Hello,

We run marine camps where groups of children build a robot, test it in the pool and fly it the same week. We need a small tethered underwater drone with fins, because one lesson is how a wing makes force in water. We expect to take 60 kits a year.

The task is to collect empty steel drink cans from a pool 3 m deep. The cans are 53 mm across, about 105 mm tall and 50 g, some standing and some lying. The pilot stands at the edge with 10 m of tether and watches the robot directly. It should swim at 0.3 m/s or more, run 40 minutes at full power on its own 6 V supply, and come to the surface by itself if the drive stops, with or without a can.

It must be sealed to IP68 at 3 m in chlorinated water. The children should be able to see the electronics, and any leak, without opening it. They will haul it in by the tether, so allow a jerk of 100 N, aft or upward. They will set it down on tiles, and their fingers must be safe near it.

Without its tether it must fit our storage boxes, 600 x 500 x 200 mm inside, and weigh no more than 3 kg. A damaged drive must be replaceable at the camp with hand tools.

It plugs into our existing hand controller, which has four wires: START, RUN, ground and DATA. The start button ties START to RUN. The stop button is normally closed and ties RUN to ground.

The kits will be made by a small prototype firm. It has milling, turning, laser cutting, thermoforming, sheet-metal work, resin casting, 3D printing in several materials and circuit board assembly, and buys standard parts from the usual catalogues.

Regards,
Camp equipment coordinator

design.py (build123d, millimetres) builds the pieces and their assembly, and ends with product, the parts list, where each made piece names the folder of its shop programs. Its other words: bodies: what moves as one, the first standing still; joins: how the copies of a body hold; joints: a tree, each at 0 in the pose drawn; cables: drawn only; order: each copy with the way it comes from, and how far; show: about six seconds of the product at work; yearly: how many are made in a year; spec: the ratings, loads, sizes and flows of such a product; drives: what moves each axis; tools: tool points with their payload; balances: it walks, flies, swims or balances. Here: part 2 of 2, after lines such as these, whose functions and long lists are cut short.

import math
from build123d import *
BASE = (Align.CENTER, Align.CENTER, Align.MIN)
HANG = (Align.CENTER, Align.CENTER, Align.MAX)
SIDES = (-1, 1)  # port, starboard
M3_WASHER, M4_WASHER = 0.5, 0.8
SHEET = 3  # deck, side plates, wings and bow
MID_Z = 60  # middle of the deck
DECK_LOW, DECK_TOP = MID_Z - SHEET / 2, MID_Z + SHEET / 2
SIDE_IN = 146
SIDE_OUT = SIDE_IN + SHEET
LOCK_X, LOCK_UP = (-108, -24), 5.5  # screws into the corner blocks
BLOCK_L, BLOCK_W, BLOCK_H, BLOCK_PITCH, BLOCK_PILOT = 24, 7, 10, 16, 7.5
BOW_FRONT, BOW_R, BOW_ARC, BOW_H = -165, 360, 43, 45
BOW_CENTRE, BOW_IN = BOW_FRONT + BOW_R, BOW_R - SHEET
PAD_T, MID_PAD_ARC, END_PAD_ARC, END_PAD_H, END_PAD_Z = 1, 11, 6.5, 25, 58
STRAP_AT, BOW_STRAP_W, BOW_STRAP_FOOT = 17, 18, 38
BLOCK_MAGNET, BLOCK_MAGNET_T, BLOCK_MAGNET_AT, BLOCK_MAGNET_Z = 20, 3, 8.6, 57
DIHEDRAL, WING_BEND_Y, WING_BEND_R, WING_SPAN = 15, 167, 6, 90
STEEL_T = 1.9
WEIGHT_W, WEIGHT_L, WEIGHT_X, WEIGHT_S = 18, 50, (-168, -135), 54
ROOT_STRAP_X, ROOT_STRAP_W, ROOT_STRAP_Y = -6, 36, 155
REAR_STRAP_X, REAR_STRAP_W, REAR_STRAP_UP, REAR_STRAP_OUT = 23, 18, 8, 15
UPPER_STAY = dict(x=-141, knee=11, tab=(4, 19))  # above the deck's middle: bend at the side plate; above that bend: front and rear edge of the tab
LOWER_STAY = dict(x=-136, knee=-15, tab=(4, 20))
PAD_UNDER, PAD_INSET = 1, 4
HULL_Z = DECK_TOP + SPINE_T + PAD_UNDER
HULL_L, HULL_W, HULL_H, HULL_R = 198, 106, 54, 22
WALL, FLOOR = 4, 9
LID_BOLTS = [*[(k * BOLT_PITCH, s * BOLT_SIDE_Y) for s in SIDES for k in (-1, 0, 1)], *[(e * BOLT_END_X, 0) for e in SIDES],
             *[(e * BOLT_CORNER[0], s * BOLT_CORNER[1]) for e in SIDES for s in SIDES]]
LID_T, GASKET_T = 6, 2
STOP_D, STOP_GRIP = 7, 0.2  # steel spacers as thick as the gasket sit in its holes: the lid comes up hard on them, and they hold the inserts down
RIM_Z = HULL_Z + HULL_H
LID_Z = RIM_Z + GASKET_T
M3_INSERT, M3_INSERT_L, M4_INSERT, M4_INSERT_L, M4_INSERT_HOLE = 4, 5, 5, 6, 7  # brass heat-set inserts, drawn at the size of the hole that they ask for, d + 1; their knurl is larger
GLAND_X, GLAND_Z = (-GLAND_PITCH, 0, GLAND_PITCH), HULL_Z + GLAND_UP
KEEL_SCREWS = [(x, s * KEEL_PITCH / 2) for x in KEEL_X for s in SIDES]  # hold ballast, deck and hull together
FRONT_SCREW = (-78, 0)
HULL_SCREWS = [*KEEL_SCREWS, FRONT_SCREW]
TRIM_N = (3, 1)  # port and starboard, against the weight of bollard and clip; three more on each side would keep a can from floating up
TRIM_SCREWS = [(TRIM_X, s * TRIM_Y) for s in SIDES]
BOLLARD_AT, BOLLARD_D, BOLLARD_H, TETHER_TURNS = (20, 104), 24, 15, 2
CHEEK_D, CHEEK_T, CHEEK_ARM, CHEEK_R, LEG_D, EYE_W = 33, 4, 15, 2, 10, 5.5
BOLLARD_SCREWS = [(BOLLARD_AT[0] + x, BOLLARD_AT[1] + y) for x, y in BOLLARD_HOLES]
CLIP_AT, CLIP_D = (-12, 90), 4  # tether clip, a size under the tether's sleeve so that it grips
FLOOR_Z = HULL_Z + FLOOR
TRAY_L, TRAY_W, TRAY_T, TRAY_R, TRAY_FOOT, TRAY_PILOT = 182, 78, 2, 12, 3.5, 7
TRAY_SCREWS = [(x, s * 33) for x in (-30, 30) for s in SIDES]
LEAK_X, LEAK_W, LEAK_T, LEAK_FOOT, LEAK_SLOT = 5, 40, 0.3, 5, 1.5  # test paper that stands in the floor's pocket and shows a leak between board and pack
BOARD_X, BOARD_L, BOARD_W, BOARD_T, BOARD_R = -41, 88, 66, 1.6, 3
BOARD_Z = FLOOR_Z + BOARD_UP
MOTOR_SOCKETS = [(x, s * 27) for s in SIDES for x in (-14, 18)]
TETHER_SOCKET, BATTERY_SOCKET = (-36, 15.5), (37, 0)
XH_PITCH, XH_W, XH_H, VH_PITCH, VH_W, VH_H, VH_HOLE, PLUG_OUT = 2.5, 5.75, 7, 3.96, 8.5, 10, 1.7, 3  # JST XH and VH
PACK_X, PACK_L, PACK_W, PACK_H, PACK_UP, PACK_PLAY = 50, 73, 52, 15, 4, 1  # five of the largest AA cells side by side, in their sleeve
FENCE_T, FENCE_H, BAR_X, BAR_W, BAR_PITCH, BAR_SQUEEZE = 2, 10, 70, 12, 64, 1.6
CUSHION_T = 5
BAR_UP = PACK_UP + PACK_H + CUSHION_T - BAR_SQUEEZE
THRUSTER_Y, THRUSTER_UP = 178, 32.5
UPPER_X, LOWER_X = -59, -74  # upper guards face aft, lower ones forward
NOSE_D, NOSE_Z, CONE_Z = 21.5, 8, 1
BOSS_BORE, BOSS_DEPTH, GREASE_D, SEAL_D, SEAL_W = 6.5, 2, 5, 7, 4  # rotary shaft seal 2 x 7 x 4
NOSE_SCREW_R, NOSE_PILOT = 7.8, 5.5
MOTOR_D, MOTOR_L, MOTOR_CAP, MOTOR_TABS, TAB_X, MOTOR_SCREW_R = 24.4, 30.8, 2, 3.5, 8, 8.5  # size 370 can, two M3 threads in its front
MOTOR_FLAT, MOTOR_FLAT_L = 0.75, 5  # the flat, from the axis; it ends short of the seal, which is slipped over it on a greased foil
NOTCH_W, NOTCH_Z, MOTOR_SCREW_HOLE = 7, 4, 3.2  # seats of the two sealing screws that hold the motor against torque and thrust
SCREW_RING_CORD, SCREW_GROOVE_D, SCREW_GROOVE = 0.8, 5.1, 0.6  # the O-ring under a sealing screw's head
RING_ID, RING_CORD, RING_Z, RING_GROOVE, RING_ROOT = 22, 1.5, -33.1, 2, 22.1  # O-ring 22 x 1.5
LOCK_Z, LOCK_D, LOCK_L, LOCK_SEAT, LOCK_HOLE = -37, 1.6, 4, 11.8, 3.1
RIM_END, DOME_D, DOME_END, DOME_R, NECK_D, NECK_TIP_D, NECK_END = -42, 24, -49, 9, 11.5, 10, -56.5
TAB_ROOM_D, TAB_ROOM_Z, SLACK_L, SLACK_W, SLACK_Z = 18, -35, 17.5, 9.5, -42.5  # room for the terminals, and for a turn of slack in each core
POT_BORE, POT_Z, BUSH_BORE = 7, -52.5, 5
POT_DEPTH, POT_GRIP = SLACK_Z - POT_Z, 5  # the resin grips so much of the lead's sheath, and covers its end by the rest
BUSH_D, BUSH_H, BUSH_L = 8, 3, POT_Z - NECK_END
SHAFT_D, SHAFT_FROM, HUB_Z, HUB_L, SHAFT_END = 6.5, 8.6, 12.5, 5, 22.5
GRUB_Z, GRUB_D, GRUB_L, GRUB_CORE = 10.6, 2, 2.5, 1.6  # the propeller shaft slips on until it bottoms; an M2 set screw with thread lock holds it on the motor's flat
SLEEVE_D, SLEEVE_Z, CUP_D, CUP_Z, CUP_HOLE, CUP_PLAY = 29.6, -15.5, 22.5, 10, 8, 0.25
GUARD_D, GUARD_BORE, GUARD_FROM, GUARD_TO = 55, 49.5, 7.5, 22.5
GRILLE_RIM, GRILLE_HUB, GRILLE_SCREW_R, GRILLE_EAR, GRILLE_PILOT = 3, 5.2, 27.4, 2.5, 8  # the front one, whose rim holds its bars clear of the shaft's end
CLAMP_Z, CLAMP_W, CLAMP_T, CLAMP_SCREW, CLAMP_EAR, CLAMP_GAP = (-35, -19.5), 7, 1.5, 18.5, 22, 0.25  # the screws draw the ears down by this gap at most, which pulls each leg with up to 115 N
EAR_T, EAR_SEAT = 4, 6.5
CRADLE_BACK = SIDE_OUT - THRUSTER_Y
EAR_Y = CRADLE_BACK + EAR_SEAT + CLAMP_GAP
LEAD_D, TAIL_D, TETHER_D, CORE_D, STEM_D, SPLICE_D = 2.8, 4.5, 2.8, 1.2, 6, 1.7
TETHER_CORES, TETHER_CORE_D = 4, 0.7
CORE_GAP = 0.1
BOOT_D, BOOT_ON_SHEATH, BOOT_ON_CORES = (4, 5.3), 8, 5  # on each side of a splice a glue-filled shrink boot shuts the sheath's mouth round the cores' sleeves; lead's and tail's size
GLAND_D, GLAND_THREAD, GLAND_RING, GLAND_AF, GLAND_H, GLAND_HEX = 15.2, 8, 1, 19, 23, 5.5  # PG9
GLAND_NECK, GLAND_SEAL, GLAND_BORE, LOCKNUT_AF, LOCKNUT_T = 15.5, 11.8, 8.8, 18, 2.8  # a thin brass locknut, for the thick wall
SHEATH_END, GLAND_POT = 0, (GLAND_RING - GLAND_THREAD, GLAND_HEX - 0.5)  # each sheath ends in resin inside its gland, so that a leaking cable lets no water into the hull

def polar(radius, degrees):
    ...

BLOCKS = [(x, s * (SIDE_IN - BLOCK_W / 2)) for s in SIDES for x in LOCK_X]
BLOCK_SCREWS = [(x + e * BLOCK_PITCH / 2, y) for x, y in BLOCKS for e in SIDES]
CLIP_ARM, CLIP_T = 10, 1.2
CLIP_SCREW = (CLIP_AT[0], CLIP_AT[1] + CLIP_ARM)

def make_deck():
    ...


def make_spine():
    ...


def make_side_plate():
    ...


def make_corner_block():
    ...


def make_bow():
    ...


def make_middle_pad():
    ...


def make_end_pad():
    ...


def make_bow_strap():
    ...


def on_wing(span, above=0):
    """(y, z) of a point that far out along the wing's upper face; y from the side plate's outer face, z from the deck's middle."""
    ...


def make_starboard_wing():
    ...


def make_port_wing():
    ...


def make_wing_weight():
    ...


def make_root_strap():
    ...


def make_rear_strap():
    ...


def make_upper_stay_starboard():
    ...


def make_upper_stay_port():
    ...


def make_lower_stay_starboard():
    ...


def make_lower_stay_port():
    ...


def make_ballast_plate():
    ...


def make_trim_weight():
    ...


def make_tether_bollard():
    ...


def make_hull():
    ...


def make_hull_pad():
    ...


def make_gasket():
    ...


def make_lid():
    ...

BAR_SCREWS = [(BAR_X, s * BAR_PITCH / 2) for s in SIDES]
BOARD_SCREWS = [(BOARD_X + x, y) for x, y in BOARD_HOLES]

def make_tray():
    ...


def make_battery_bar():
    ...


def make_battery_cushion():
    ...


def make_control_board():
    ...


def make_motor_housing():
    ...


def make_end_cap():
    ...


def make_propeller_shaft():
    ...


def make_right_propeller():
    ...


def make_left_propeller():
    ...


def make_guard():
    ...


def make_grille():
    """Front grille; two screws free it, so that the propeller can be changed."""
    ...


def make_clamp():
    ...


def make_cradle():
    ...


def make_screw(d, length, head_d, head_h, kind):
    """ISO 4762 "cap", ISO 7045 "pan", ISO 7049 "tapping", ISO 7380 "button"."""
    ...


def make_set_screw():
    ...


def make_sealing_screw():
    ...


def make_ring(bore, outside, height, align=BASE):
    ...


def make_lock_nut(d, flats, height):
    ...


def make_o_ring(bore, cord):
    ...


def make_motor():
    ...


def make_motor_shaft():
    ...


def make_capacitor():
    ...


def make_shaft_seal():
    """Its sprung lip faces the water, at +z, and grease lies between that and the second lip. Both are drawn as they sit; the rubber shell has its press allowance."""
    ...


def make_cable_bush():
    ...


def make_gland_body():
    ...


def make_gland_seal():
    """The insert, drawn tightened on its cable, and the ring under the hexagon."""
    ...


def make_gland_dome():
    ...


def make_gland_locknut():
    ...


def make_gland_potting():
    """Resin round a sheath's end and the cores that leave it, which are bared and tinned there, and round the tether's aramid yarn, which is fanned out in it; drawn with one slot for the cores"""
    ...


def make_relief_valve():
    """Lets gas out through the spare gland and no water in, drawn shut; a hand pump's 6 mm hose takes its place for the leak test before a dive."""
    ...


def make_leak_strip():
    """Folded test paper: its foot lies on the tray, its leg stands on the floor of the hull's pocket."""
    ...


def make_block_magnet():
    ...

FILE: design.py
def make_battery_pack():
    with BuildPart() as pack:
        with BuildSketch(Plane.XZ):
            with Locations((0, PACK_H / 2)):
                SlotOverall(PACK_L, PACK_H)
        extrude(amount=PACK_W / 2, both=True)
    return pack.part


def make_socket(poles, pitch, width, height):
    with BuildPart() as socket:
        Box((poles + 1) * pitch, width, height, align=BASE)
        with Locations((0, 0, 2)):
            Box((poles + 1) * pitch - 1.6, width - 1.6, height, align=BASE, mode=Mode.SUBTRACT)
            with Locations((0, -width / 2)):  # keyway
                Box(1.6, 2, height, align=BASE, mode=Mode.SUBTRACT)
    return socket.part


def make_plug(poles, pitch, width, height):
    with BuildPart() as plug:
        with Locations((0, 0, 2)):
            Box((poles + 1) * pitch - 1.6, width - 1.54, height + PLUG_OUT - 2, align=BASE)  # friction lock
            with Locations((0, 1 - width / 2)):  # key
                Box(1.4, 2, height + PLUG_OUT - 2, align=BASE)
    return plug.part


def make_tether_clip():
    """Nylon P-clip; the cable runs along y."""
    r, b = (CLIP_D + CLIP_T) / 2, 1 + CLIP_T / 2
    centre, upper = r + CLIP_T / 2, 1.5 * CLIP_T + 0.02
    fall = math.degrees(math.asin((centre - upper - b) / (r + b)))
    knee, end = polar(r + b, fall)[0], CLIP_ARM + 5
    with BuildPart() as clip:
        with BuildLine(Plane.XZ) as path:
            Line((end, CLIP_T / 2), (0, CLIP_T / 2))
            CenterArc((0, centre), r, -90, -270 - fall)
            CenterArc((knee, upper + b), b, 180 - fall, 90 + fall)
            Line((knee, upper), (end, upper))
        with BuildSketch(Plane((end, 0, CLIP_T / 2), x_dir=(0, 1, 0), z_dir=(-1, 0, 0))):
            Rectangle(10, CLIP_T)
        sweep(path=path.line)
        with Locations((CLIP_ARM, 0)):
            Cylinder(2.2, 10, mode=Mode.SUBTRACT)
    return clip.part


# ---------------------------------------------------------------- places

def facing(point, z, x=None):
    return Location(Plane(point, x_dir=x or ((0, 1, 0) if z[0] else (1, 0, 0)), z_dir=z))


def on_bow(angle, radius, z):
    return Pos(BOW_CENTRE, 0, z) * Rot(0, 0, angle) * Pos(-radius, 0, 0)


UP, DOWN = (0, 0, 1), (0, 0, -1)
THRUSTER_NAMES = ["upper port", "upper starboard", "lower port", "lower starboard"]
THRUSTER_WAYS = [(side, way) for way in (1, -1) for side in SIDES]
THRUSTERS = [facing((UPPER_X if way > 0 else LOWER_X, side * THRUSTER_Y, MID_Z + way * THRUSTER_UP), (way, 0, 0), (0, 0, -side * way)) for side, way in THRUSTER_WAYS]
PROPELLERS = ["Right propeller-1", "Left propeller-1", "Left propeller-2", "Right propeller-2"]
GLAND_WAYS = [(side, x) for side in SIDES for x in GLAND_X]
GLANDS = [facing((x, side * HULL_W / 2, GLAND_Z), (0, side, 0)) for side, x in GLAND_WAYS]
BOARD = Pos(BOARD_X, 0, BOARD_Z + BOARD_T)
POTTED_GLANDS = [0, 1, 3, 4, 5]
KEEL_Z, TRIM_STACKS = DECK_LOW - STEEL_T, list(zip(TRIM_SCREWS, TRIM_N))
BOW_MAGNETS = [on_bow(-s * BLOCK_MAGNET_AT, BOW_R, BLOCK_MAGNET_Z) for s in SIDES]
BOLLARD_TOP = DECK_TOP + BOLLARD_H + CHEEK_T
CLIP_TOP = DECK_TOP + 2 * CLIP_T + 0.02

if __name__ == "__main__":
    side_plate, corner_block, end_pad, bow_strap, root_strap = make_side_plate(), make_corner_block(), make_end_pad(), make_bow_strap(), make_root_strap()
    rear_strap, weight, trim_weight, block_magnet = make_rear_strap(), make_wing_weight(), make_trim_weight(), make_block_magnet()
    housing, cap, shaft, guard, clamp, cradle = make_motor_housing(), make_end_cap(), make_propeller_shaft(), make_guard(), make_clamp(), make_cradle()
    grille = make_grille()
    right, left, motor, motor_shaft, capacitor = make_right_propeller(), make_left_propeller(), make_motor(), make_motor_shaft(), make_capacitor()
    seal, o_ring, bush, grub = make_shaft_seal(), make_o_ring(RING_ID, RING_CORD), make_cable_bush(), make_set_screw()
    motor_screw, screw_ring, cap_screw = make_sealing_screw(), make_o_ring(3, SCREW_RING_CORD), make_screw(LOCK_D, LOCK_L, 3, 1.6, "cap")
    gland_potting, potting = make_gland_potting(), make_ring(LEAD_D, POT_BORE, POT_DEPTH)  # the resin closes round the bare cores; drawn with the lead's bore
    gland_body, gland_seal, gland_dome, gland_nut = make_gland_body(), make_gland_seal(), make_gland_dome(), make_gland_locknut()
    m3_washer, m4_washer, m3_nut = make_ring(3.2, 7, M3_WASHER), make_ring(4.3, 9, M4_WASHER), make_lock_nut(3, 5.5, 4)
    m3_insert, m4_insert = make_ring(3, M3_INSERT, M3_INSERT_L, HANG), make_ring(4, M4_INSERT, M4_INSERT_L, HANG)
    lid_screw, lock_screw, keel_screw = make_screw(3, 14, 5.5, 3, "cap"), make_screw(3, 16, 5.6, 2.4, "pan"), make_screw(4, 14, 7.6, 2.2, "button")
    m4_short, m4_long = make_screw(4, 12, 7.6, 2.2, "button"), make_screw(4, 30, 7.6, 2.2, "button")
    m4_nut, lid_spacer = make_lock_nut(4, 7, 5), make_ring(3.2, STOP_D, GASKET_T)
    st22, st22_long, st29 = make_screw(2.2, 6.5, 4.2, 1.8, "tapping"), make_screw(2.2, 9.5, 4.2, 1.8, "tapping"), make_screw(2.9, 9.5, 5.5, 2.4, "tapping")
    bar_screw = make_screw(3, 8, 5.5, 3, "cap")
    xh2, xh4, vh2 = (2, XH_PITCH, XH_W, XH_H), (TETHER_CORES, XH_PITCH, XH_W, XH_H), (2, VH_PITCH, VH_W, VH_H)
    motor_socket, motor_plug = make_socket(*xh2), make_plug(*xh2)
    wing_root = lambda side, x=0: Pos(x, side * SIDE_OUT, MID_Z)
    hub = Pos(0, 0, HUB_Z + HUB_L / 2)
    locks = [(x, side, DECK_TOP + LOCK_UP) for side in SIDES for x in LOCK_X]
    assembly = Compound(children=[
        Pos(0, 0, DECK_LOW) * make_deck(),  # Deck-1
        Pos(0, 0, DECK_TOP) * make_spine(),  # Spine-1
        *[Pos(0, y, MID_Z) * Rot(90, 0, 0) * side_plate for y in (-SIDE_IN, SIDE_OUT)],  # Side plate
        *[Pos(x, y, DECK_TOP) * corner_block for x, y in BLOCKS],  # Corner block
        *[facing((x, y, DECK_LOW), DOWN) * st29 for x, y in BLOCK_SCREWS],  # Block screw
        *[facing((x, s * (SIDE_OUT + M3_WASHER), z), (0, s, 0)) * lock_screw for x, s, z in locks],  # Lock screw
        *[facing((x, s * SIDE_OUT, z), (0, s, 0)) * m3_washer for x, s, z in locks],  # Lock washer
        *[facing((x, s * (SIDE_IN - BLOCK_W), z), (0, -s, 0)) * m3_nut for x, s, z in locks],  # Lock nut
        on_bow(0, BOW_IN, MID_Z) * make_bow(),  # Bow-1
        on_bow(0, BOW_R, MID_Z) * make_middle_pad(),  # Middle pad-1
        *[on_bow(-s * STRAP_AT, BOW_R, END_PAD_Z) * end_pad for s in SIDES],  # End pad
        *[on_bow(-s * STRAP_AT, BOW_IN, MID_Z) * Rot(0, 0, -90) * bow_strap for s in SIDES],  # Bow strap
        *[place * block_magnet for place in BOW_MAGNETS],  # Bow magnet
        wing_root(-1) * make_port_wing(),  # Port wing-1
        wing_root(1) * make_starboard_wing(),  # Starboard wing-1
        *[wing_root(s, x) * Rot(0, 0, 90 - 90 * s) * Pos(0, *on_wing(WEIGHT_S)) * Rot(DIHEDRAL, 0, 0) * weight for s in SIDES for x in WEIGHT_X],  # Wing weight
        *[wing_root(s, ROOT_STRAP_X) * Rot(0, 0, 90 - 90 * s) * root_strap for s in SIDES],  # Root strap
        *[wing_root(s, REAR_STRAP_X) * Rot(0, 0, 90 - 90 * s) * rear_strap for s in SIDES],  # Rear strap
        wing_root(-1, UPPER_STAY["x"]) * make_upper_stay_port(),  # Upper stay port-1
        wing_root(1, UPPER_STAY["x"]) * make_upper_stay_starboard(),  # Upper stay starboard-1
        wing_root(-1, LOWER_STAY["x"]) * make_lower_stay_port(),  # Lower stay port-1
        wing_root(1, LOWER_STAY["x"]) * make_lower_stay_starboard(),  # Lower stay starboard-1
        *[Pos(*at, KEEL_Z - k * STEEL_T) * trim_weight for at, count in TRIM_STACKS for k in range(count)],  # Trim weight
        *[Pos(x, y, DECK_TOP) * m4_washer for x, y in TRIM_SCREWS],  # Trim washer
        *[Pos(x, y, DECK_TOP + M4_WASHER) * m4_long for x, y in TRIM_SCREWS],  # Trim screw
        *[facing((*at, DECK_LOW - count * STEEL_T), DOWN) * m4_nut for at, count in TRIM_STACKS],  # Trim nut
        Pos(0, 0, KEEL_Z) * make_ballast_plate(),  # Ballast plate-1
        *[facing((x, y, KEEL_Z), DOWN) * m4_washer for x, y in KEEL_SCREWS],  # Keel washer
        *[facing((x, y, KEEL_Z - M4_WASHER), DOWN) * keel_screw for x, y in KEEL_SCREWS],  # Keel screw
        facing((*FRONT_SCREW, DECK_LOW), DOWN) * m4_washer,  # Front washer-1
        facing((*FRONT_SCREW, DECK_LOW - M4_WASHER), DOWN) * m4_short,  # Front screw-1
        Pos(*BOLLARD_AT, DECK_TOP) * make_tether_bollard(),  # Tether bollard-1
        *[Pos(x, y, BOLLARD_TOP + M4_WASHER) * m4_long for x, y in BOLLARD_SCREWS],  # Bollard screw
        *[facing((x, y, z), way) * m4_washer for z, way in ((BOLLARD_TOP, UP), (DECK_LOW, DOWN)) for x, y in BOLLARD_SCREWS],  # Bollard washer
        *[facing((x, y, DECK_LOW - M4_WASHER), DOWN) * m4_nut for x, y in BOLLARD_SCREWS],  # Bollard nut
        Pos(*CLIP_AT, DECK_TOP) * Rot(0, 0, 90) * make_tether_clip(),  # Tether clip-1
        Pos(*CLIP_SCREW, CLIP_TOP) * m4_washer,  # Clip washer-1
        Pos(*CLIP_SCREW, CLIP_TOP + M4_WASHER) * m4_short,  # Clip screw-1
        facing((*CLIP_SCREW, DECK_LOW), DOWN) * m4_nut,  # Clip nut-1
        Pos(0, 0, HULL_Z - PAD_UNDER) * make_hull_pad(),  # Hull pad-1
        Pos(0, 0, HULL_Z) * make_hull(),  # Hull-1
        *[facing((x, y, HULL_Z), DOWN) * m4_insert for x, y in HULL_SCREWS],  # Floor insert
        *[Pos(x, y, RIM_Z) * m3_insert for x, y in LID_BOLTS],  # Rim insert
        Pos(0, 0, RIM_Z) * make_gasket(),  # Gasket-1
        *[Pos(x, y, RIM_Z) * lid_spacer for x, y in LID_BOLTS],  # Lid spacer
        Pos(0, 0, LID_Z) * make_lid(),  # Lid-1
        *[Pos(x, y, LID_Z + LID_T) * m3_washer for x, y in LID_BOLTS],  # Lid washer
        *[Pos(x, y, LID_Z + LID_T + M3_WASHER) * lid_screw for x, y in LID_BOLTS],  # Lid screw
        *[place * gland_body for place in GLANDS],  # Gland body
        *[place * gland_seal for place in GLANDS],  # Gland seal
        *[place * gland_dome for place in GLANDS],  # Gland dome
        *[place * gland_nut for place in GLANDS],  # Gland locknut
        *[GLANDS[k] * gland_potting for k in POTTED_GLANDS],  # Gland potting
        GLANDS[2] * Pos(0, 0, GLAND_HEX + 1) * make_relief_valve(),  # Relief valve-1
        Pos(0, 0, FLOOR_Z) * make_tray(),  # Tray-1
        Pos(LEAK_X, 0, FLOOR_Z + TRAY_T) * make_leak_strip(),  # Leak strip-1
        *[Pos(x, y, FLOOR_Z + TRAY_FOOT) * st29 for x, y in TRAY_SCREWS],  # Tray screw
        Pos(BOARD_X, 0, BOARD_Z) * make_control_board(),  # Control board-1
        *[Pos(x, y, BOARD_Z + BOARD_T) * st29 for x, y in BOARD_SCREWS],  # Board screw
        *[BOARD * Pos(x, y) * motor_socket for x, y in MOTOR_SOCKETS],  # Motor socket
        *[BOARD * Pos(x, y) * motor_plug for x, y in MOTOR_SOCKETS],  # Motor plug
        BOARD * Pos(*TETHER_SOCKET) * Rot(0, 0, 90) * make_socket(*xh4),  # Tether socket-1
        BOARD * Pos(*TETHER_SOCKET) * Rot(0, 0, 90) * make_plug(*xh4),  # Tether plug-1
        BOARD * Pos(*BATTERY_SOCKET) * Rot(0, 0, 90) * make_socket(*vh2),  # Battery socket-1
        BOARD * Pos(*BATTERY_SOCKET) * Rot(0, 0, 90) * make_plug(*vh2),  # Battery plug-1
        Pos(PACK_X, 0, FLOOR_Z + PACK_UP) * make_battery_pack(),  # Battery pack-1
        Pos(BAR_X, 0, FLOOR_Z + BAR_UP - CUSHION_T) * make_battery_cushion(),  # Battery cushion-1
        Pos(BAR_X, 0, FLOOR_Z + BAR_UP) * make_battery_bar(),  # Battery bar-1
        *[Pos(x, y, FLOOR_Z + BAR_UP) * m3_insert for x, y in BAR_SCREWS],  # Bar insert
        *[Pos(x, y, FLOOR_Z + BAR_UP + SHEET) * bar_screw for x, y in BAR_SCREWS],  # Bar screw
        *[place * cradle for place in THRUSTERS],  # Cradle
        *[place * facing((0, CRADLE_BACK - SHEET, z), (0, -1, 0)) * st29 for place in THRUSTERS for z in CLAMP_Z],  # Cradle screw
        *[place * Pos(0, 0, z) * clamp for place in THRUSTERS for z in CLAMP_Z],  # Clamp
        *[place * facing((s * CLAMP_SCREW, EAR_Y + EAR_T, z), (0, 1, 0)) * st22_long for place in THRUSTERS for z in CLAMP_Z for s in SIDES],  # Clamp screw
        *[place * housing for place in THRUSTERS],  # Motor housing
        *[place * motor for place in THRUSTERS],  # Motor
        *[place * motor_shaft for place in THRUSTERS],  # Motor shaft
        *[place * Pos(0, 0, -MOTOR_L - 2) * capacitor for place in THRUSTERS],  # Capacitor
        *[place * Pos(0, s * MOTOR_SCREW_R, NOTCH_Z) * motor_screw for place in THRUSTERS for s in SIDES],  # Motor screw
        *[place * Pos(0, s * MOTOR_SCREW_R, NOTCH_Z + SCREW_GROOVE / 2) * screw_ring for place in THRUSTERS for s in SIDES],  # Motor screw ring
        *[place * shaft for place in THRUSTERS],  # Propeller shaft
        *[place * facing((-MOTOR_FLAT - GRUB_L, 0, GRUB_Z), (-1, 0, 0)) * grub for place in THRUSTERS],  # Shaft screw
        *[place * Pos(0, 0, NOSE_Z - SEAL_W) * seal for place in THRUSTERS],  # Shaft seal
        *[place * cap for place in THRUSTERS],  # End cap
        *[place * Pos(0, 0, RING_Z) * o_ring for place in THRUSTERS],  # Cap ring
        *[place * Pos(0, 0, NECK_END) * bush for place in THRUSTERS],  # Cable bush
        *[place * Pos(0, 0, POT_Z) * potting for place in THRUSTERS],  # Potting
        *[place * facing((0, s * LOCK_SEAT, LOCK_Z), (0, s, 0)) * cap_screw for place in THRUSTERS for s in SIDES],  # Cap screw
        *[place * guard for place in THRUSTERS],  # Guard
        *[place * Pos(s * NOSE_SCREW_R, 0, CUP_Z) * st22 for place in THRUSTERS for s in SIDES],  # Guard screw
        *[THRUSTERS[k] * hub * right for k in (0, 3)],  # Right propeller
        *[THRUSTERS[k] * hub * left for k in (1, 2)],  # Left propeller
        *[place * Pos(0, 0, HUB_Z + HUB_L) * m3_nut for place in THRUSTERS],  # Propeller nut
        *[place * Pos(0, 0, GUARD_TO) * grille for place in THRUSTERS],  # Grille
        *[place * Pos(*polar(s * GRILLE_SCREW_R, 45), GUARD_TO + GRILLE_RIM) * st22_long for place in THRUSTERS for s in SIDES],  # Grille screw
    ])


# ---------------------------------------------------------------- product

def made(name, material, finish, **more):
    return {name: {"folder": name.lower().replace(" ", "_"), "material": material, "finish": finish, **more}}


def bought(what, material, finish, grams, **more):
    return {"bought": what, "material": material, "finish": finish, "grams": grams, **more}


def stainless(what, finish="stainless steel"):
    return {"bought": what, "material": "stainless steel 304", "finish": finish}


def copies(name, count, first=1):
    return [f"{name}-{k}" for k in range(first, first + count)]


def put(names, way=None, travel=30, **more):
    return {"put": [names] if isinstance(names, str) else names, **({"from": list(way), "travel": travel} if way else {}), **more}


def spot(place, x=0, y=0, z=0):
    return [round(v, 2) for v in (place * Pos(x, y, z)).position]


def cable(d, finish, points, held):
    """A cable on the frame through the points; held is {a point's index: the way that the cable runs there}."""
    points = [Vector(*p) for p in points]
    legs = [(b - a).normalized() for a, b in zip(points, points[1:])]
    ways = [legs[0], *(a + b for a, b in zip(legs, legs[1:])), legs[-1]]
    for index, way in held.items():
        ways[index] = Vector(*way)
    return {"d": d, "finish": finish, "through": [["frame", [round(v, 2) for v in p], [round(v, 3) for v in w.normalized()]] for p, w in zip(points, ways)]}


def thruster_steps(k):
    """A thruster in its cradle. The lead is potted in the cap first, with 33 of each core free; these are soldered to the motor on the bench,
    with the cap held 20 away, and coil into the cap as it is brought up. Motor and cap then go into the housing together, and come out so."""
    n, (side, way) = k + 1, THRUSTER_WAYS[k]
    front, back, out, pair = (way, 0, 0), (-way, 0, 0), (0, side, 0), lambda name: copies(name, 2, 2 * n - 1)
    return [
        {"group": f"cap {n}", "steps": [put(f"End cap-{n}"), put(f"Cable bush-{n}", back), put(f"Potting-{n}", in_place="poured"), put(f"Cap ring-{n}", front)]},
        {"group": f"drive {n}", "steps": [put([f"Motor-{n}", f"Motor shaft-{n}"]), put(f"Capacitor-{n}", back), put(f"@cap {n}", back, 20)]},
        {"group": f"thruster {n}", "steps": [
            put(f"Motor housing-{n}"), put(f"@drive {n}", back, 70), *[put([screw, ring], front) for screw, ring in zip(pair("Motor screw"), pair("Motor screw ring"))],
            put(f"Cap screw-{2 * n - 1}", (0, -side, 0)), put(f"Cap screw-{2 * n}", out),
            put(f"Shaft seal-{n}", front), put(f"Propeller shaft-{n}", front), put(f"Shaft screw-{n}", (0, 0, side * way)),
            put(f"Guard-{n}", front, 45), put(pair("Guard screw"), front), put(PROPELLERS[k], front), put(f"Propeller nut-{n}", front),
            put(f"Grille-{n}", front), put(pair("Grille screw"), front)]},
        {"group": f"pod {n}", "steps": [put(f"Cradle-{n}"), put(f"@thruster {n}", out, 60), put(pair("Clamp"), out, 45), put(copies("Clamp screw", 4, 4 * n - 3), out)]}]


def pod_steps(k):
    """A thruster goes on the finished frame, and comes off it, with its cradle and two screws."""
    side, way = THRUSTER_WAYS[k]
    return [put(f"@pod {k + 1}", (0, 0, way), 70), put(copies("Cradle screw", 2, 2 * k + 1), (0, -side, 0))]


def frame_steps(i):
    side, hand = SIDES[i], ("port", "starboard")[i]
    out, locks = (0, side, 0), lambda name: copies(name, 2, 2 * i + 1)
    return [put(f"Side plate-{i + 1}", (1, 0, 0), 240), put(locks("Corner block"), (0, -side, 0)), put(copies("Block screw", 4, 4 * i + 1), DOWN),
            put(locks("Lock washer"), out), put(locks("Lock screw"), out), put(locks("Lock nut"), (0, -side, 0)),
            put(f"{hand.title()} wing-1", out), put(f"Root strap-{i + 1}", (1, 0, 0), 90), put(f"Rear strap-{i + 1}", UP),
            put(f"Upper stay {hand}-1", (-1, 0, 0), 60), put(f"Lower stay {hand}-1", (-1, 0, 0), 60), put(locks("Wing weight"), UP)]


def gland_group(k):
    """A gland is tightened and potted on its cable on the bench. The plug passes the hull's hole and the locknut, so the cable comes out again with its gland."""
    resin = [put(f"Gland potting-{POTTED_GLANDS.index(k) + 1}", in_place="poured")] if k in POTTED_GLANDS else []
    return {"group": f"gland {k + 1}", "steps": [put([f"Gland {part}-{k + 1}" for part in ("body", "seal", "dome")]), *resin]}


def gland_steps(k):
    out = GLAND_WAYS[k][0]
    return [put(f"@gland {k + 1}", (0, out, 0)), put(f"Gland locknut-{k + 1}", (0, -out, 0), 15)]


GLAND = "PG9 nylon cable gland, IP68, drawn tightened on a 4.5 mm cable"
MOTOR = "brushed DC motor 370, 6 V, 9500 rpm, 4.3 mN m at 1 A, with a hardened and ground stainless D-shaft 2 x 14"
SEALING_SCREW = "sealing screw M3 x 6, stainless, pan head with a captive O-ring"
BLACK, WHITE, PINK, GREY = "#15181a plastic", "#f2f2ee plastic", "#e8b4c0 plastic", "#8c979b plastic"
FORWARD, AFT = (-1, 0, 0), (1, 0, 0)
EACH = range(1, 5)

# The loose runs outside the hull. For each thruster: its gland, its socket, the white lead from the motor to the splice, and the grey tail from there to the gland.
RUNS = [
    (0, 0, [(-143, -176, 93), (-158, -162, 95), (-162, -146, 97), (-153, -131, 98), (-138, -124, 98)],  # this run and the next are too short to reach the bow magnets
     [(-112, -120, 99), (-78, -114, 96), (-59, -100, 94)]),
    (3, 2, [(-143, 176, 93), (-158, 162, 95), (-162, 146, 97), (-153, 131, 98), (-138, 124, 98)],
     [(-112, 120, 99), (-78, 114, 96), (-59, 100, 94)]),
    (1, 1, [(25, -180, 26), (85, -186, 22), (142, -192, 18), (203, -198, 22), (242, -200, 39), (252, -194, 62), (232, -175, 84), (208, -150, 94), (178, -125, 97), (150, -112, 90)],
     [(125, -106, 81), (88, -102, 77), (52, -101, 78), (22, -101, 86)]),
    (5, 3, [(12, 179, 28), (42, 181, 36), (62, 178, 58), (64, 166, 82), (60, 146, 93)],
     [(56, 120, 95), (55, 100, 94)]),
]
TETHER_GLAND = 4
# The tether is one piece from the hand controller to its plug, with no splice. It comes in over the tail and through the bollard's eye, close under the cheek,
# winds down the drum, and passes the clip. On this stretch a glue-lined sleeve guards it and brings it to the gland's size.
# It neither sinks nor floats: four 0.05 mm2 cores and aramid yarn in a foamed polyurethane sheath weigh 6.2 g/m, as does the water that they displace
TURN_R, TURN_FALL, QUARTERS = (BOLLARD_D + TAIL_D) / 2 + 0.1, TAIL_D + 0.2, 4 * TETHER_TURNS
TETHER_IN = [(195, 68, 76), (150, 76, 75), (85, 86, 74)]
TETHER_TURN = [Vector(*BOLLARD_AT, DECK_TOP + TAIL_D / 2 + 0.5 + TURN_FALL * (QUARTERS - k) / 4) + Vector(*polar(TURN_R, -90 - 90 * k)) for k in range(QUARTERS + 1)]
TETHER_CLIPPED = [(CLIP_AT[0] + e * 8, CLIP_AT[1], DECK_TOP + CLIP_T + CLIP_D / 2) for e in (1, -1)]
TETHER_SLEEVED = [*TETHER_IN, *TETHER_TURN, *TETHER_CLIPPED, (-39, 99, 68), (-46, 120, 78), (-45, 136, 98), (-33, 136, 116), (-15, 121, 114), (-2, 100, 97)]
TETHER_HELD = dict(enumerate([*[(*polar(1, 180 - 90 * k), 0) for k in range(QUARTERS + 1)], FORWARD, FORWARD], len(TETHER_IN)))
TETHER = [(240, 62, 59), (294, 60, 35), (345, 35, 14), (368, -10, 5), (372, -55, 2)]
POTTED_END = POT_Z + POT_GRIP  # a lead's sheath ends under the resin, so that no water creeps along it
SLACK = [((0, 0.5, POTTED_END), UP), ((0, 0.5, SLACK_Z - 1), UP), ((-4.4, 3.1, -39.6), (-1, 0, 0.1)), ((-7.6, 0, -39), (0, -1, 0.15)), ((-4.4, -3.3, -38.2), (1, 0, 0.2)),
         ((3.8, -3.5, -36.2), (1, 0, 0.2)), ((TAB_X - 0.6, 0, -34), (0, 1, 0.4))]  # a core's turn from the resin to its terminal, and the way that it runs
CORE_BEND, CORE_FINISH = 5.5, ("red pvc", "blue pvc", "black pvc", "white pvc")


def tail_cable(k, points, held):
    """A grey tail along the points and into the resin in gland k."""
    inward = (0, -GLAND_WAYS[k][0], 0)
    return cable(TAIL_D, "grey pvc", [*points, *(spot(GLANDS[k], z=z) for z in (GLAND_H + 1, SHEATH_END))], {**held, -2: inward, -1: inward})


def arch(d, finish, start, way, plug, straight=0):
    """A core that leaves start along way, runs so far straight, bends up, and comes down into a plug."""
    run = [start, Vector(*start) + Vector(*way) * straight] if straight else [start]
    rise = Vector(*run[-1]) + (Vector(*way) + Vector(*UP)) * CORE_BEND
    crown = (rise + plug) / 2
    crown.Z = max(rise.Z, plug.Z) + min((plug - rise).length / 2, 2 * CORE_BEND)
    return cable(d, finish, [*run, rise, crown, plug], {0: way, -4: way, -3: UP, -2: (plug.X - rise.X, plug.Y - rise.Y, 0), -1: DOWN})


def to_plug(k, socket, poles, along, d):
    """The cores from gland k's tail over to a plug on the board."""
    offsets = [pole - (poles - 1) / 2 for pole in range(poles)]
    return [arch(d, finish, Vector(spot(GLANDS[k], z=SHEATH_END)) + Vector(off * (d + CORE_GAP), 0, 0), (0, -GLAND_WAYS[k][0], 0),
                 Vector(spot(BOARD, *socket, XH_H + PLUG_OUT)) + Vector(*along) * off * XH_PITCH, GLAND_THREAD + 2) for off, finish in zip(offsets, CORE_FINISH)]


def motor_cables(k):
    gland, socket, lead, tail = RUNS[k]
    place, way = THRUSTERS[k], THRUSTER_WAYS[k][1]
    ends, ways = (Vector(lead[-1]), Vector(tail[0])), {0: Vector(lead[-1]) - Vector(lead[-2]), -1: Vector(tail[1]) - Vector(tail[0])}
    cables = [cable(LEAD_D, "white pvc", [*(spot(place, z=z) for z in (POTTED_END, NECK_END - 2 * BUSH_H)), *lead], {1: (-way, 0, 0)}),
              tail_cable(gland, tail, {}), *to_plug(gland, MOTOR_SOCKETS[socket], 2, AFT, CORE_D)]
    for s, finish, sleeve in zip(SIDES, CORE_FINISH, ("white pvc", "blue pvc")):
        turn = place * Rot(0, 0, 90 - 90 * s)
        cables.append(cable(0.9, finish, [spot(turn, *point) for point, _ in SLACK], {i: Vector(spot(turn, *along)) - Vector(spot(turn)) for i, (_, along) in enumerate(SLACK)}))
        apart = Vector(0, 0, s * SPLICE_D / 2)  # each core's soldered splice lies in a glue-lined sleeve of its own
        cables.append(cable(SPLICE_D, sleeve, [ends[0] + apart, (ends[0] + ends[1]) / 2 + 2 * apart, ends[1] + apart], ways))
    for d, finish, end, outward in zip(BOOT_D, ("white pvc", "grey pvc"), ends, (ways[0].normalized(), -ways[-1].normalized())):
        cables.append(cable(d, finish, [end - outward * BOOT_ON_SHEATH, end + outward * BOOT_ON_CORES], {}))
    return cables


CABLES = [
    *[run for k in range(4) for run in motor_cables(k)],
    tail_cable(TETHER_GLAND, TETHER_SLEEVED, TETHER_HELD), *to_plug(TETHER_GLAND, TETHER_SOCKET, TETHER_CORES, (0, 1, 0), TETHER_CORE_D),
    cable(TETHER_D, "grey polyurethane", [TETHER_SLEEVED[0], *TETHER], {0: Vector(TETHER_SLEEVED[0]) - Vector(TETHER_SLEEVED[1])}),  # the same cable where it leaves the sleeve; only the start of its 10 m is drawn
    *[arch(1.5, finish, (PACK_X - PACK_L / 2, s * VH_PITCH / 2, FLOOR_Z + PACK_UP + PACK_H / 2), FORWARD, Vector(spot(BOARD, BATTERY_SOCKET[0], s * VH_PITCH / 2, VH_H + PLUG_OUT)))
      for s, finish in zip(SIDES, ("red pvc", "black pvc"))],
]

product = {
    "name": "Four-thruster teaching ROV with fixed wings",
    "yearly": 60,
    "pieces": {
        **made("Deck", "ABS", BLACK), **made("Spine", "ABS", "#9aa6ad plastic"), **made("Side plate", "ABS", BLACK), **made("Corner block", "ABS", BLACK),
        **made("Bow", "ABS", PINK), **made("Middle pad", "rubber EPDM", "black rubber"), **made("End pad", "rubber EPDM", "black rubber"), **made("Bow strap", "ABS", WHITE),
        **made("Port wing", "ABS", PINK), **made("Starboard wing", "ABS", PINK), **made("Root strap", "ABS", WHITE), **made("Rear strap", "ABS", WHITE),
        **made("Upper stay port", "ABS", WHITE), **made("Upper stay starboard", "ABS", WHITE), **made("Lower stay port", "ABS", WHITE), **made("Lower stay starboard", "ABS", WHITE),
        **made("Wing weight", "stainless steel 316", "stainless steel"), **made("Ballast plate", "stainless steel 316", "stainless steel"),
        **made("Trim weight", "stainless steel 316", "stainless steel"), **made("Tether bollard", "ABS", BLACK),
        **made("Hull", "ABS", GREY), **made("Hull pad", "ABS", BLACK), **made("Gasket", "rubber EPDM", "black rubber"), **made("Lid", "acrylic", "clear"),
        **made("Tray", "ABS", BLACK), **made("Battery bar", "ABS", BLACK), **made("Battery cushion", "foam", "black foam"), **made("Control board", "FR4", "blue"),
        **made("Motor housing", "acetal (POM)", WHITE), **made("End cap", "ABS", WHITE), **made("Propeller shaft", "stainless steel 316", "stainless steel"),
        **made("Right propeller", "resin", WHITE), **made("Left propeller", "resin", WHITE), **made("Guard", "ABS", WHITE), **made("Grille", "ABS", WHITE), **made("Clamp", "ABS", WHITE), **made("Cradle", "ABS", BLACK),
        "Motor": bought(MOTOR, "steel", "zinc steel", 50.5, threads=[{"male": False, "d": 3, "pitch": 0.5, "from": [0, s * MOTOR_SCREW_R, 0], "to": [0, s * MOTOR_SCREW_R, -3]} for s in SIDES]),
        "Motor shaft": bought(MOTOR, "stainless steel 420", "stainless steel", 0.4),
        "Motor screw": bought(SEALING_SCREW, "stainless steel 304", "stainless steel", 0.7, threads=[{"male": True, "d": 3, "pitch": 0.5, "from": [0, 0, 0], "to": [0, 0, -6]}]),
        "Motor screw ring": bought(SEALING_SCREW, "rubber NBR", "black rubber", 0.01),
        "Capacitor": bought("ceramic capacitor 100 nF 50 V, leaded", "ceramic", "yellow plastic", 0.2),
        "Shaft seal": bought("rotary shaft seal 2 x 7 x 4, two lips (type AS), nbr, stainless spring", "rubber NBR", "black rubber", 0.2),
        "Cap ring": {"bought": "ORING 22x1.5", "material": "rubber NBR", "finish": "black rubber"},
        "Cable bush": bought("rubber cable bush for a 5 mm hole and a 2.8 mm cable", "rubber EPDM", "black rubber", 0.2),
        "Potting": bought("epoxy potting resin", "epoxy resin", "black plastic", 0.4), "Gland potting": bought("epoxy potting resin", "epoxy resin", "black plastic", 0.7),
        "Gland body": bought(GLAND, "pa6", "black plastic", 3.7, threads=[{"male": True, "d": GLAND_D, "pitch": 1.41, "from": [0, 0, GLAND_RING], "to": [0, 0, GLAND_RING - GLAND_THREAD]}]),
        "Gland seal": bought(GLAND, "rubber", "black rubber", 1.1), "Gland dome": bought(GLAND, "pa6", "black plastic", 2.5),
        "Gland locknut": bought("locknut PG9, DIN 46320, 18 across flats, 2.8 thick, nickel-plated brass", "brass", "nickel", 2.4, threads=[{"male": False, "d": GLAND_D, "pitch": 1.41, "from": [0, 0, -WALL], "to": [0, 0, -WALL - LOCKNUT_T]}]),
        "Relief valve": bought("inline non-return valve for 6 mm tube, nylon, spring-loaded, EPDM seat, opens at 0.1 bar, with a stub of nylon tube", "pa6", "white plastic", 3),
        "Leak strip": bought("water-detecting test paper, changes colour for good when wet, cut 40 wide and folded", "paper", "white plastic", 0.1),
        "Bow magnet": bought("block magnet 20 x 20 x 3, neodymium, nickel-plated, faced with a clear anti-slip silicone film", "neodymium", "nickel", 9),
        "Battery pack": bought("NiMH battery pack 5 x AA, 6 V, 2 Ah, with PTC strap and leads", "NiMH cells", "#1f5fb0 plastic", 140),
        "Motor socket": bought("JST XH socket B2B-XH-A, 2 poles, 3 A", "pa6", "white plastic", 0.3), "Motor plug": bought("JST XH plug XHP-2, 2 poles, 3 A", "pa6", "white plastic", 0.2),

        "Tether socket": bought("JST XH socket B4B-XH-A, 4 poles, 3 A", "pa6", "white plastic", 0.5), "Tether plug": bought("JST XH plug XHP-4, 4 poles, 3 A", "pa6", "white plastic", 0.4),
        "Battery socket": bought("JST VH socket B2P-VH, 2 poles, 10 A", "pa6", "white plastic", 0.8), "Battery plug": bought("JST VH plug VHR-2N, 2 poles, 10 A", "pa6", "white plastic", 0.7),
        "Tether clip": bought("nylon P-clip 4 mm, 10 wide, M4, black", "pa6", "black plastic", 0.55, flexible=True),
        "Rim insert": {"bought": "INSERT M3x5"}, "Floor insert": {"bought": "INSERT M4x6"}, "Bar insert": {"bought": "INSERT M3x5"},
        "Lid screw": stainless("ISO4762 M3x14"), "Lid washer": stainless("ISO7089 M3"),
        "Lid spacer": bought("round spacer M3 x 2, bore 3.2, outside 7, stainless", "stainless steel 304", "stainless steel", 0.5),
        "Lock screw": stainless("ISO7045 M3x16"), "Lock washer": stainless("ISO7089 M3"), "Lock nut": stainless("ISO10511 M3"),
        "Keel screw": stainless("ISO7380 M4x14"), "Keel washer": stainless("ISO7089 M4"), "Front screw": stainless("ISO7380 M4x12"), "Front washer": stainless("ISO7089 M4"),
        "Trim screw": stainless("ISO7380 M4x30"), "Trim washer": stainless("ISO7089 M4"), "Trim nut": stainless("ISO10511 M4"),
        "Bollard screw": stainless("ISO7380 M4x30"), "Bollard washer": stainless("ISO7089 M4"), "Bollard nut": stainless("ISO10511 M4"),
        "Clip screw": stainless("ISO7380 M4x12"), "Clip washer": stainless("ISO7089 M4"), "Clip nut": stainless("ISO10511 M4"),
        "Block screw": stainless("TAPPING 2.9x9.5"), "Cradle screw": stainless("TAPPING 2.9x9.5", "blackened steel"), "Bar screw": stainless("ISO4762 M3x8"),
        "Tray screw": stainless("TAPPING 2.9x9.5"), "Board screw": stainless("TAPPING 2.9x9.5"),
        "Clamp screw": stainless("TAPPING 2.2x9.5"), "Guard screw": stainless("TAPPING 2.2x6.5"), "Grille screw": stainless("TAPPING 2.2x9.5"), "Cap screw": stainless("ISO4762 M1.6x4"),
        "Shaft screw": stainless("ISO4026 M2x2.5"), "Propeller nut": stainless("ISO10511 M3"),
    },
    "bodies": {"frame": ["Deck-1"], **{f"{name} rotor": [f"Motor shaft-{n}", f"Propeller shaft-{n}", f"Shaft screw-{n}", PROPELLERS[n - 1], f"Propeller nut-{n}"] for n, name in zip(EACH, THRUSTER_NAMES)}},
    "joins": [  # glue: solvent cement between ABS pieces, epoxy under steel and magnets, contact adhesive under rubber and foam, double-sided tape under the leak strip
        ["Spine-1", "Deck-1", "glue"], ["Bow-1", "Deck-1", "glue"], ["Middle pad-1", "Bow-1", "glue"], ["Battery cushion-1", "Battery bar-1", "glue"], ["Leak strip-1", "Tray-1", "glue"],
        *[[f"{name}-{n}", other, "glue"] for name, other in (("End pad", "Bow-1"), ("Bow magnet", "Bow-1"), ("Bow strap", "Deck-1"), ("Root strap", "Deck-1")) for n in (1, 2)],
        *[[f"Rear strap-{n}", other, "glue"] for n in (1, 2) for other in ("Deck-1", f"Side plate-{n}")],
        *[[piece, f"{hand.title()} wing-1", "glue"] for n, hand in ((1, "port"), (2, "starboard"))
          for piece in ("Deck-1", f"Root strap-{n}", f"Upper stay {hand}-1", f"Lower stay {hand}-1", *copies("Wing weight", 2, 2 * n - 1))],
        *[[f"{level} stay {hand}-1", f"Side plate-{n}", "glue"] for n, hand in ((1, "port"), (2, "starboard")) for level in ("Upper", "Lower")],
        *[[insert, "Hull-1", "press"] for insert in copies("Rim insert", len(LID_BOLTS)) + copies("Floor insert", len(HULL_SCREWS))],  # knurled and melted in
        *[[insert, "Tray-1", "press"] for insert in copies("Bar insert", 2)],  # knurled and melted in
        *[[spacer, "Gasket-1", "press"] for spacer in copies("Lid spacer", len(LID_BOLTS))],
        *[[f"Gland potting-{n}", f"Gland body-{k + 1}", "glue"] for n, k in enumerate(POTTED_GLANDS, 1)],
        ["Relief valve-1", "Gland seal-3", "press"],  # gripped like a cable when the dome is tightened
        *[[socket, "Control board-1", "solder"] for socket in (*copies("Motor socket", 4), "Tether socket-1", "Battery socket-1")],
        *[[plug, plug.replace("plug", "socket"), "press"] for plug in (*copies("Motor plug", 4), "Tether plug-1", "Battery plug-1")],  # keyed, and held by their latches
        *[[f"{a}-{n}", f"{b}-{n}", how] for n in EACH for a, b, how in (
            ("Shaft seal", "Motor housing", "press"), ("Cable bush", "End cap", "press"),
            ("Potting", "End cap", "glue"), ("Capacitor", "Motor", "solder"))],
        *[[clamp, f"Motor housing-{n}", "clamp"] for n in EACH for clamp in copies("Clamp", 2, 2 * n - 1)],
    ],
    "joints": [{"name": name, "type": "hinge", "on": "frame", "moves": f"{name} rotor", "at": spot(place), "axis": [way, 0, 0]}
               for name, place, (side, way) in zip(THRUSTER_NAMES, THRUSTERS, THRUSTER_WAYS)],
    # Direct drive. The motor at 6 V: 9500 rpm and 0.24 A free, 4.3 mN m and 1 A at best efficiency (rated), 22 mN m and 4.2 A blocked; 1.43 ohm, 5.7 mN m per A.
    # The controller gives it 3.9 V at most (65% duty), through 0.45 ohm of bridge, shunt, fuse and lead. Full thrust is then 0.87 N at 3800 rpm and takes 3.6 mN m
    # (propeller 3.1, seal 0.5) and 0.87 A, with 1.1 W lost in the winding; blocked it gives 10 mN m (peak) at 2.1 A. Its program and the hand controller are left out
    "drives": [{"joint": name, "by": [f"Motor-{n}", f"Motor shaft-{n}"], "rated": 0.0043, "peak": 0.01, "speed": 22800, "brake": False} for n, name in zip(EACH, THRUSTER_NAMES)],
    # The bow magnets pick up the cans, where the pilot sees them: a standing one with the robot level, a lying one in a dive of 20 degrees.
    # Each pulls about 3 N on a can's 0.2 mm wall, and so holds 1.2 N by its film's friction; a 50 g can weighs 0.43 N in water.
    "tools": [{"on": f"Bow magnet-{n}", "at": spot(place, x=-BLOCK_MAGNET_T), "payload_kg": 0.05} for n, place in enumerate(BOW_MAGNETS, 1)],
    # It swims level and 0.7 N light, and 0.6 N at 3 m, where the hull gives 6 cm3; the tether weighs nothing in water. So it comes up by itself when the thrusters stop.
    # Its centre of buoyancy is 9 mm over its centre of gravity. With the upper pair ahead and the lower pair half astern it dives at 20 degrees,
    # and the thrusters press down with 0.3 N, which is less than it is light; under way, deck and wings add over 1 N. So it stays down only under way.
    # With a can it hangs 20 degrees bow down and is still 0.25 N light, and 0.19 N at 3 m, so that it floats the can up unpowered.
    # Ashore it rests on the lower guards and the tail
    "balances": True,
    # Supply: 6 V, 2.3 A with all four at full thrust, from the NiMH pack through J1, the 5 A fuse F1 (D2 blows it if the pack is reversed) and the main switch Q1;
    #   3.3 V, 20 mA, from U1 for the controller U2.
    #   The pack is taken out to be charged, since it may give off gas.
    # On and off: off is the resting state, in which the pack gives under 0.05 mA. The hand controller's start button ties the tether's START core to RUN and turns Q1 on;
    #   U2 then holds it on through Q18, and lets go when the pack stays under 5 V (1 V a cell) for 5 s, after 5 minutes without a command, or at any reset.
    # Stop: start button and Q18 both return through the RUN core, which the stop button (normally closed) ties to ground,
    #   so that button or a parted tether cuts all drives until the next start. U2 also stops them after 0.5 s without a command on the DATA core.
    # Blocked propeller: U2 reads each bridge's current at a 0.1 ohm shunt (R11 to R14), and shuts off a motor that takes over 1.1 A for 0.5 s until its stick is let go.
    # Motors, each on an H-bridge of 4 A MOSFETs, with a two-core lead of 0.25 mm2 and a resettable 1.5 A fuse (F2 to F5) against a short in that lead:
    #   upper port U3, J2, port front gland; lower port U4, J3, port middle gland;
    #   upper starboard U5, J4, starboard front gland; lower starboard U6, J5, starboard rear gland.
    # Tether (RUN, START, ground, DATA, and aramid yarn for 200 N): J6, starboard middle gland, clip and bollard on the deck, 10 m to the hand controller. No brakes or encoders.
    "cables": CABLES,
    "order": [  # leads go on with their thrusters, tails and tether with their glands, and the splices are made last; they have no steps here
        *[step for k in range(4) for step in thruster_steps(k)], *[gland_group(k) for k in range(len(GLANDS))],
        {"group": "gasket", "steps": [put("Gasket-1"), put(copies("Lid spacer", len(LID_BOLTS)), UP)]},
        {"group": "board", "steps": [put("Control board-1"), put([*copies("Motor socket", 4), "Tether socket-1", "Battery socket-1"], UP)]},
        {"group": "bar", "steps": [put("Battery bar-1"), put("Battery cushion-1", DOWN)]},
        {"group": "tray", "steps": [put("Tray-1"), put(copies("Bar insert", 2), UP), put("Leak strip-1", UP)]},
        {"group": "hull", "steps": [
            put("Hull-1"), put(copies("Rim insert", len(LID_BOLTS)), UP), put(copies("Floor insert", len(HULL_SCREWS)), DOWN),
            *[step for k in range(len(GLANDS)) for step in gland_steps(k)], put("Relief valve-1", (0, -1, 0)),
            put("@tray", UP, 60), put(copies("Tray screw", 4), UP, 60), put("@board", UP, 60), put(copies("Board screw", 4), UP, 60),
            put("Battery pack-1", UP, 60), put("@bar", UP, 60), put(copies("Bar screw", 2), UP, 60)]},
        put("Deck-1"), put("Spine-1", UP), *frame_steps(0), *frame_steps(1),
        put("Bow-1", FORWARD), put(["Middle pad-1", *copies("End pad", 2), *copies("Bow magnet", 2)], FORWARD), put(copies("Bow strap", 2), UP, 60),
        *[step for k in range(4) for step in pod_steps(k)],
        put(copies("Trim washer", 2), UP), put(copies("Trim screw", 2), UP),
        *[put(disc, DOWN) for disc in copies("Trim weight", sum(TRIM_N))], put(copies("Trim nut", 2), DOWN),
        put("Hull pad-1", UP), put("@hull", UP, 80), put("Front washer-1", DOWN), put("Front screw-1", DOWN),
        put("Ballast plate-1", DOWN), put(copies("Keel washer", 4), DOWN), put(copies("Keel screw", 4), DOWN),
        put("Tether bollard-1", UP, 70), put(copies("Bollard washer", 2), UP, 60), put(copies("Bollard screw", 2), UP, 80),  # with the tether wound on it
        put(copies("Bollard washer", 2, 3), DOWN), put(copies("Bollard nut", 2), DOWN),
        put("Tether clip-1", UP), put("Clip washer-1", UP), put("Clip screw-1", UP), put("Clip nut-1", DOWN),
        put([*copies("Motor plug", 4), "Tether plug-1", "Battery plug-1"], UP, 60),
        put("@gasket", UP), put("Lid-1", UP), put(copies("Lid washer", len(LID_BOLTS)), UP), put(copies("Lid screw", len(LID_BOLTS)), UP),
    ],
    "show": [{"move": dict(zip(THRUSTER_NAMES, turns)), "seconds": 1.5, "steady": True} for turns in (
        (-1080, 1080, -1080, 1080), (-2520, 2520, -1080, 1080), (-1440, 3600, 0, 2160), (0, 2160, 1440, 720))],
    # The tether may be jerked with 100 N, aft or upward, when the robot is hauled in. The hull is rated for a pool 3 m deep; that pressure acts from outside
    "spec": {"grams": 2000, "volts": 6, "ip": 68, "loads": [
        {"in": "Hull-1", "bar": 0.3},
        {"on": "Tether bollard-1", "newtons": 100, "way": list(AFT), "at": [BOLLARD_AT[0] - BOLLARD_D / 2, BOLLARD_AT[1], TETHER_TURN[1].Z]},
        {"on": "Tether bollard-1", "newtons": 100, "way": list(UP), "at": [BOLLARD_AT[0] + CHEEK_ARM / 2, BOLLARD_AT[1] - TURN_R, DECK_TOP + BOLLARD_H]}]},
}
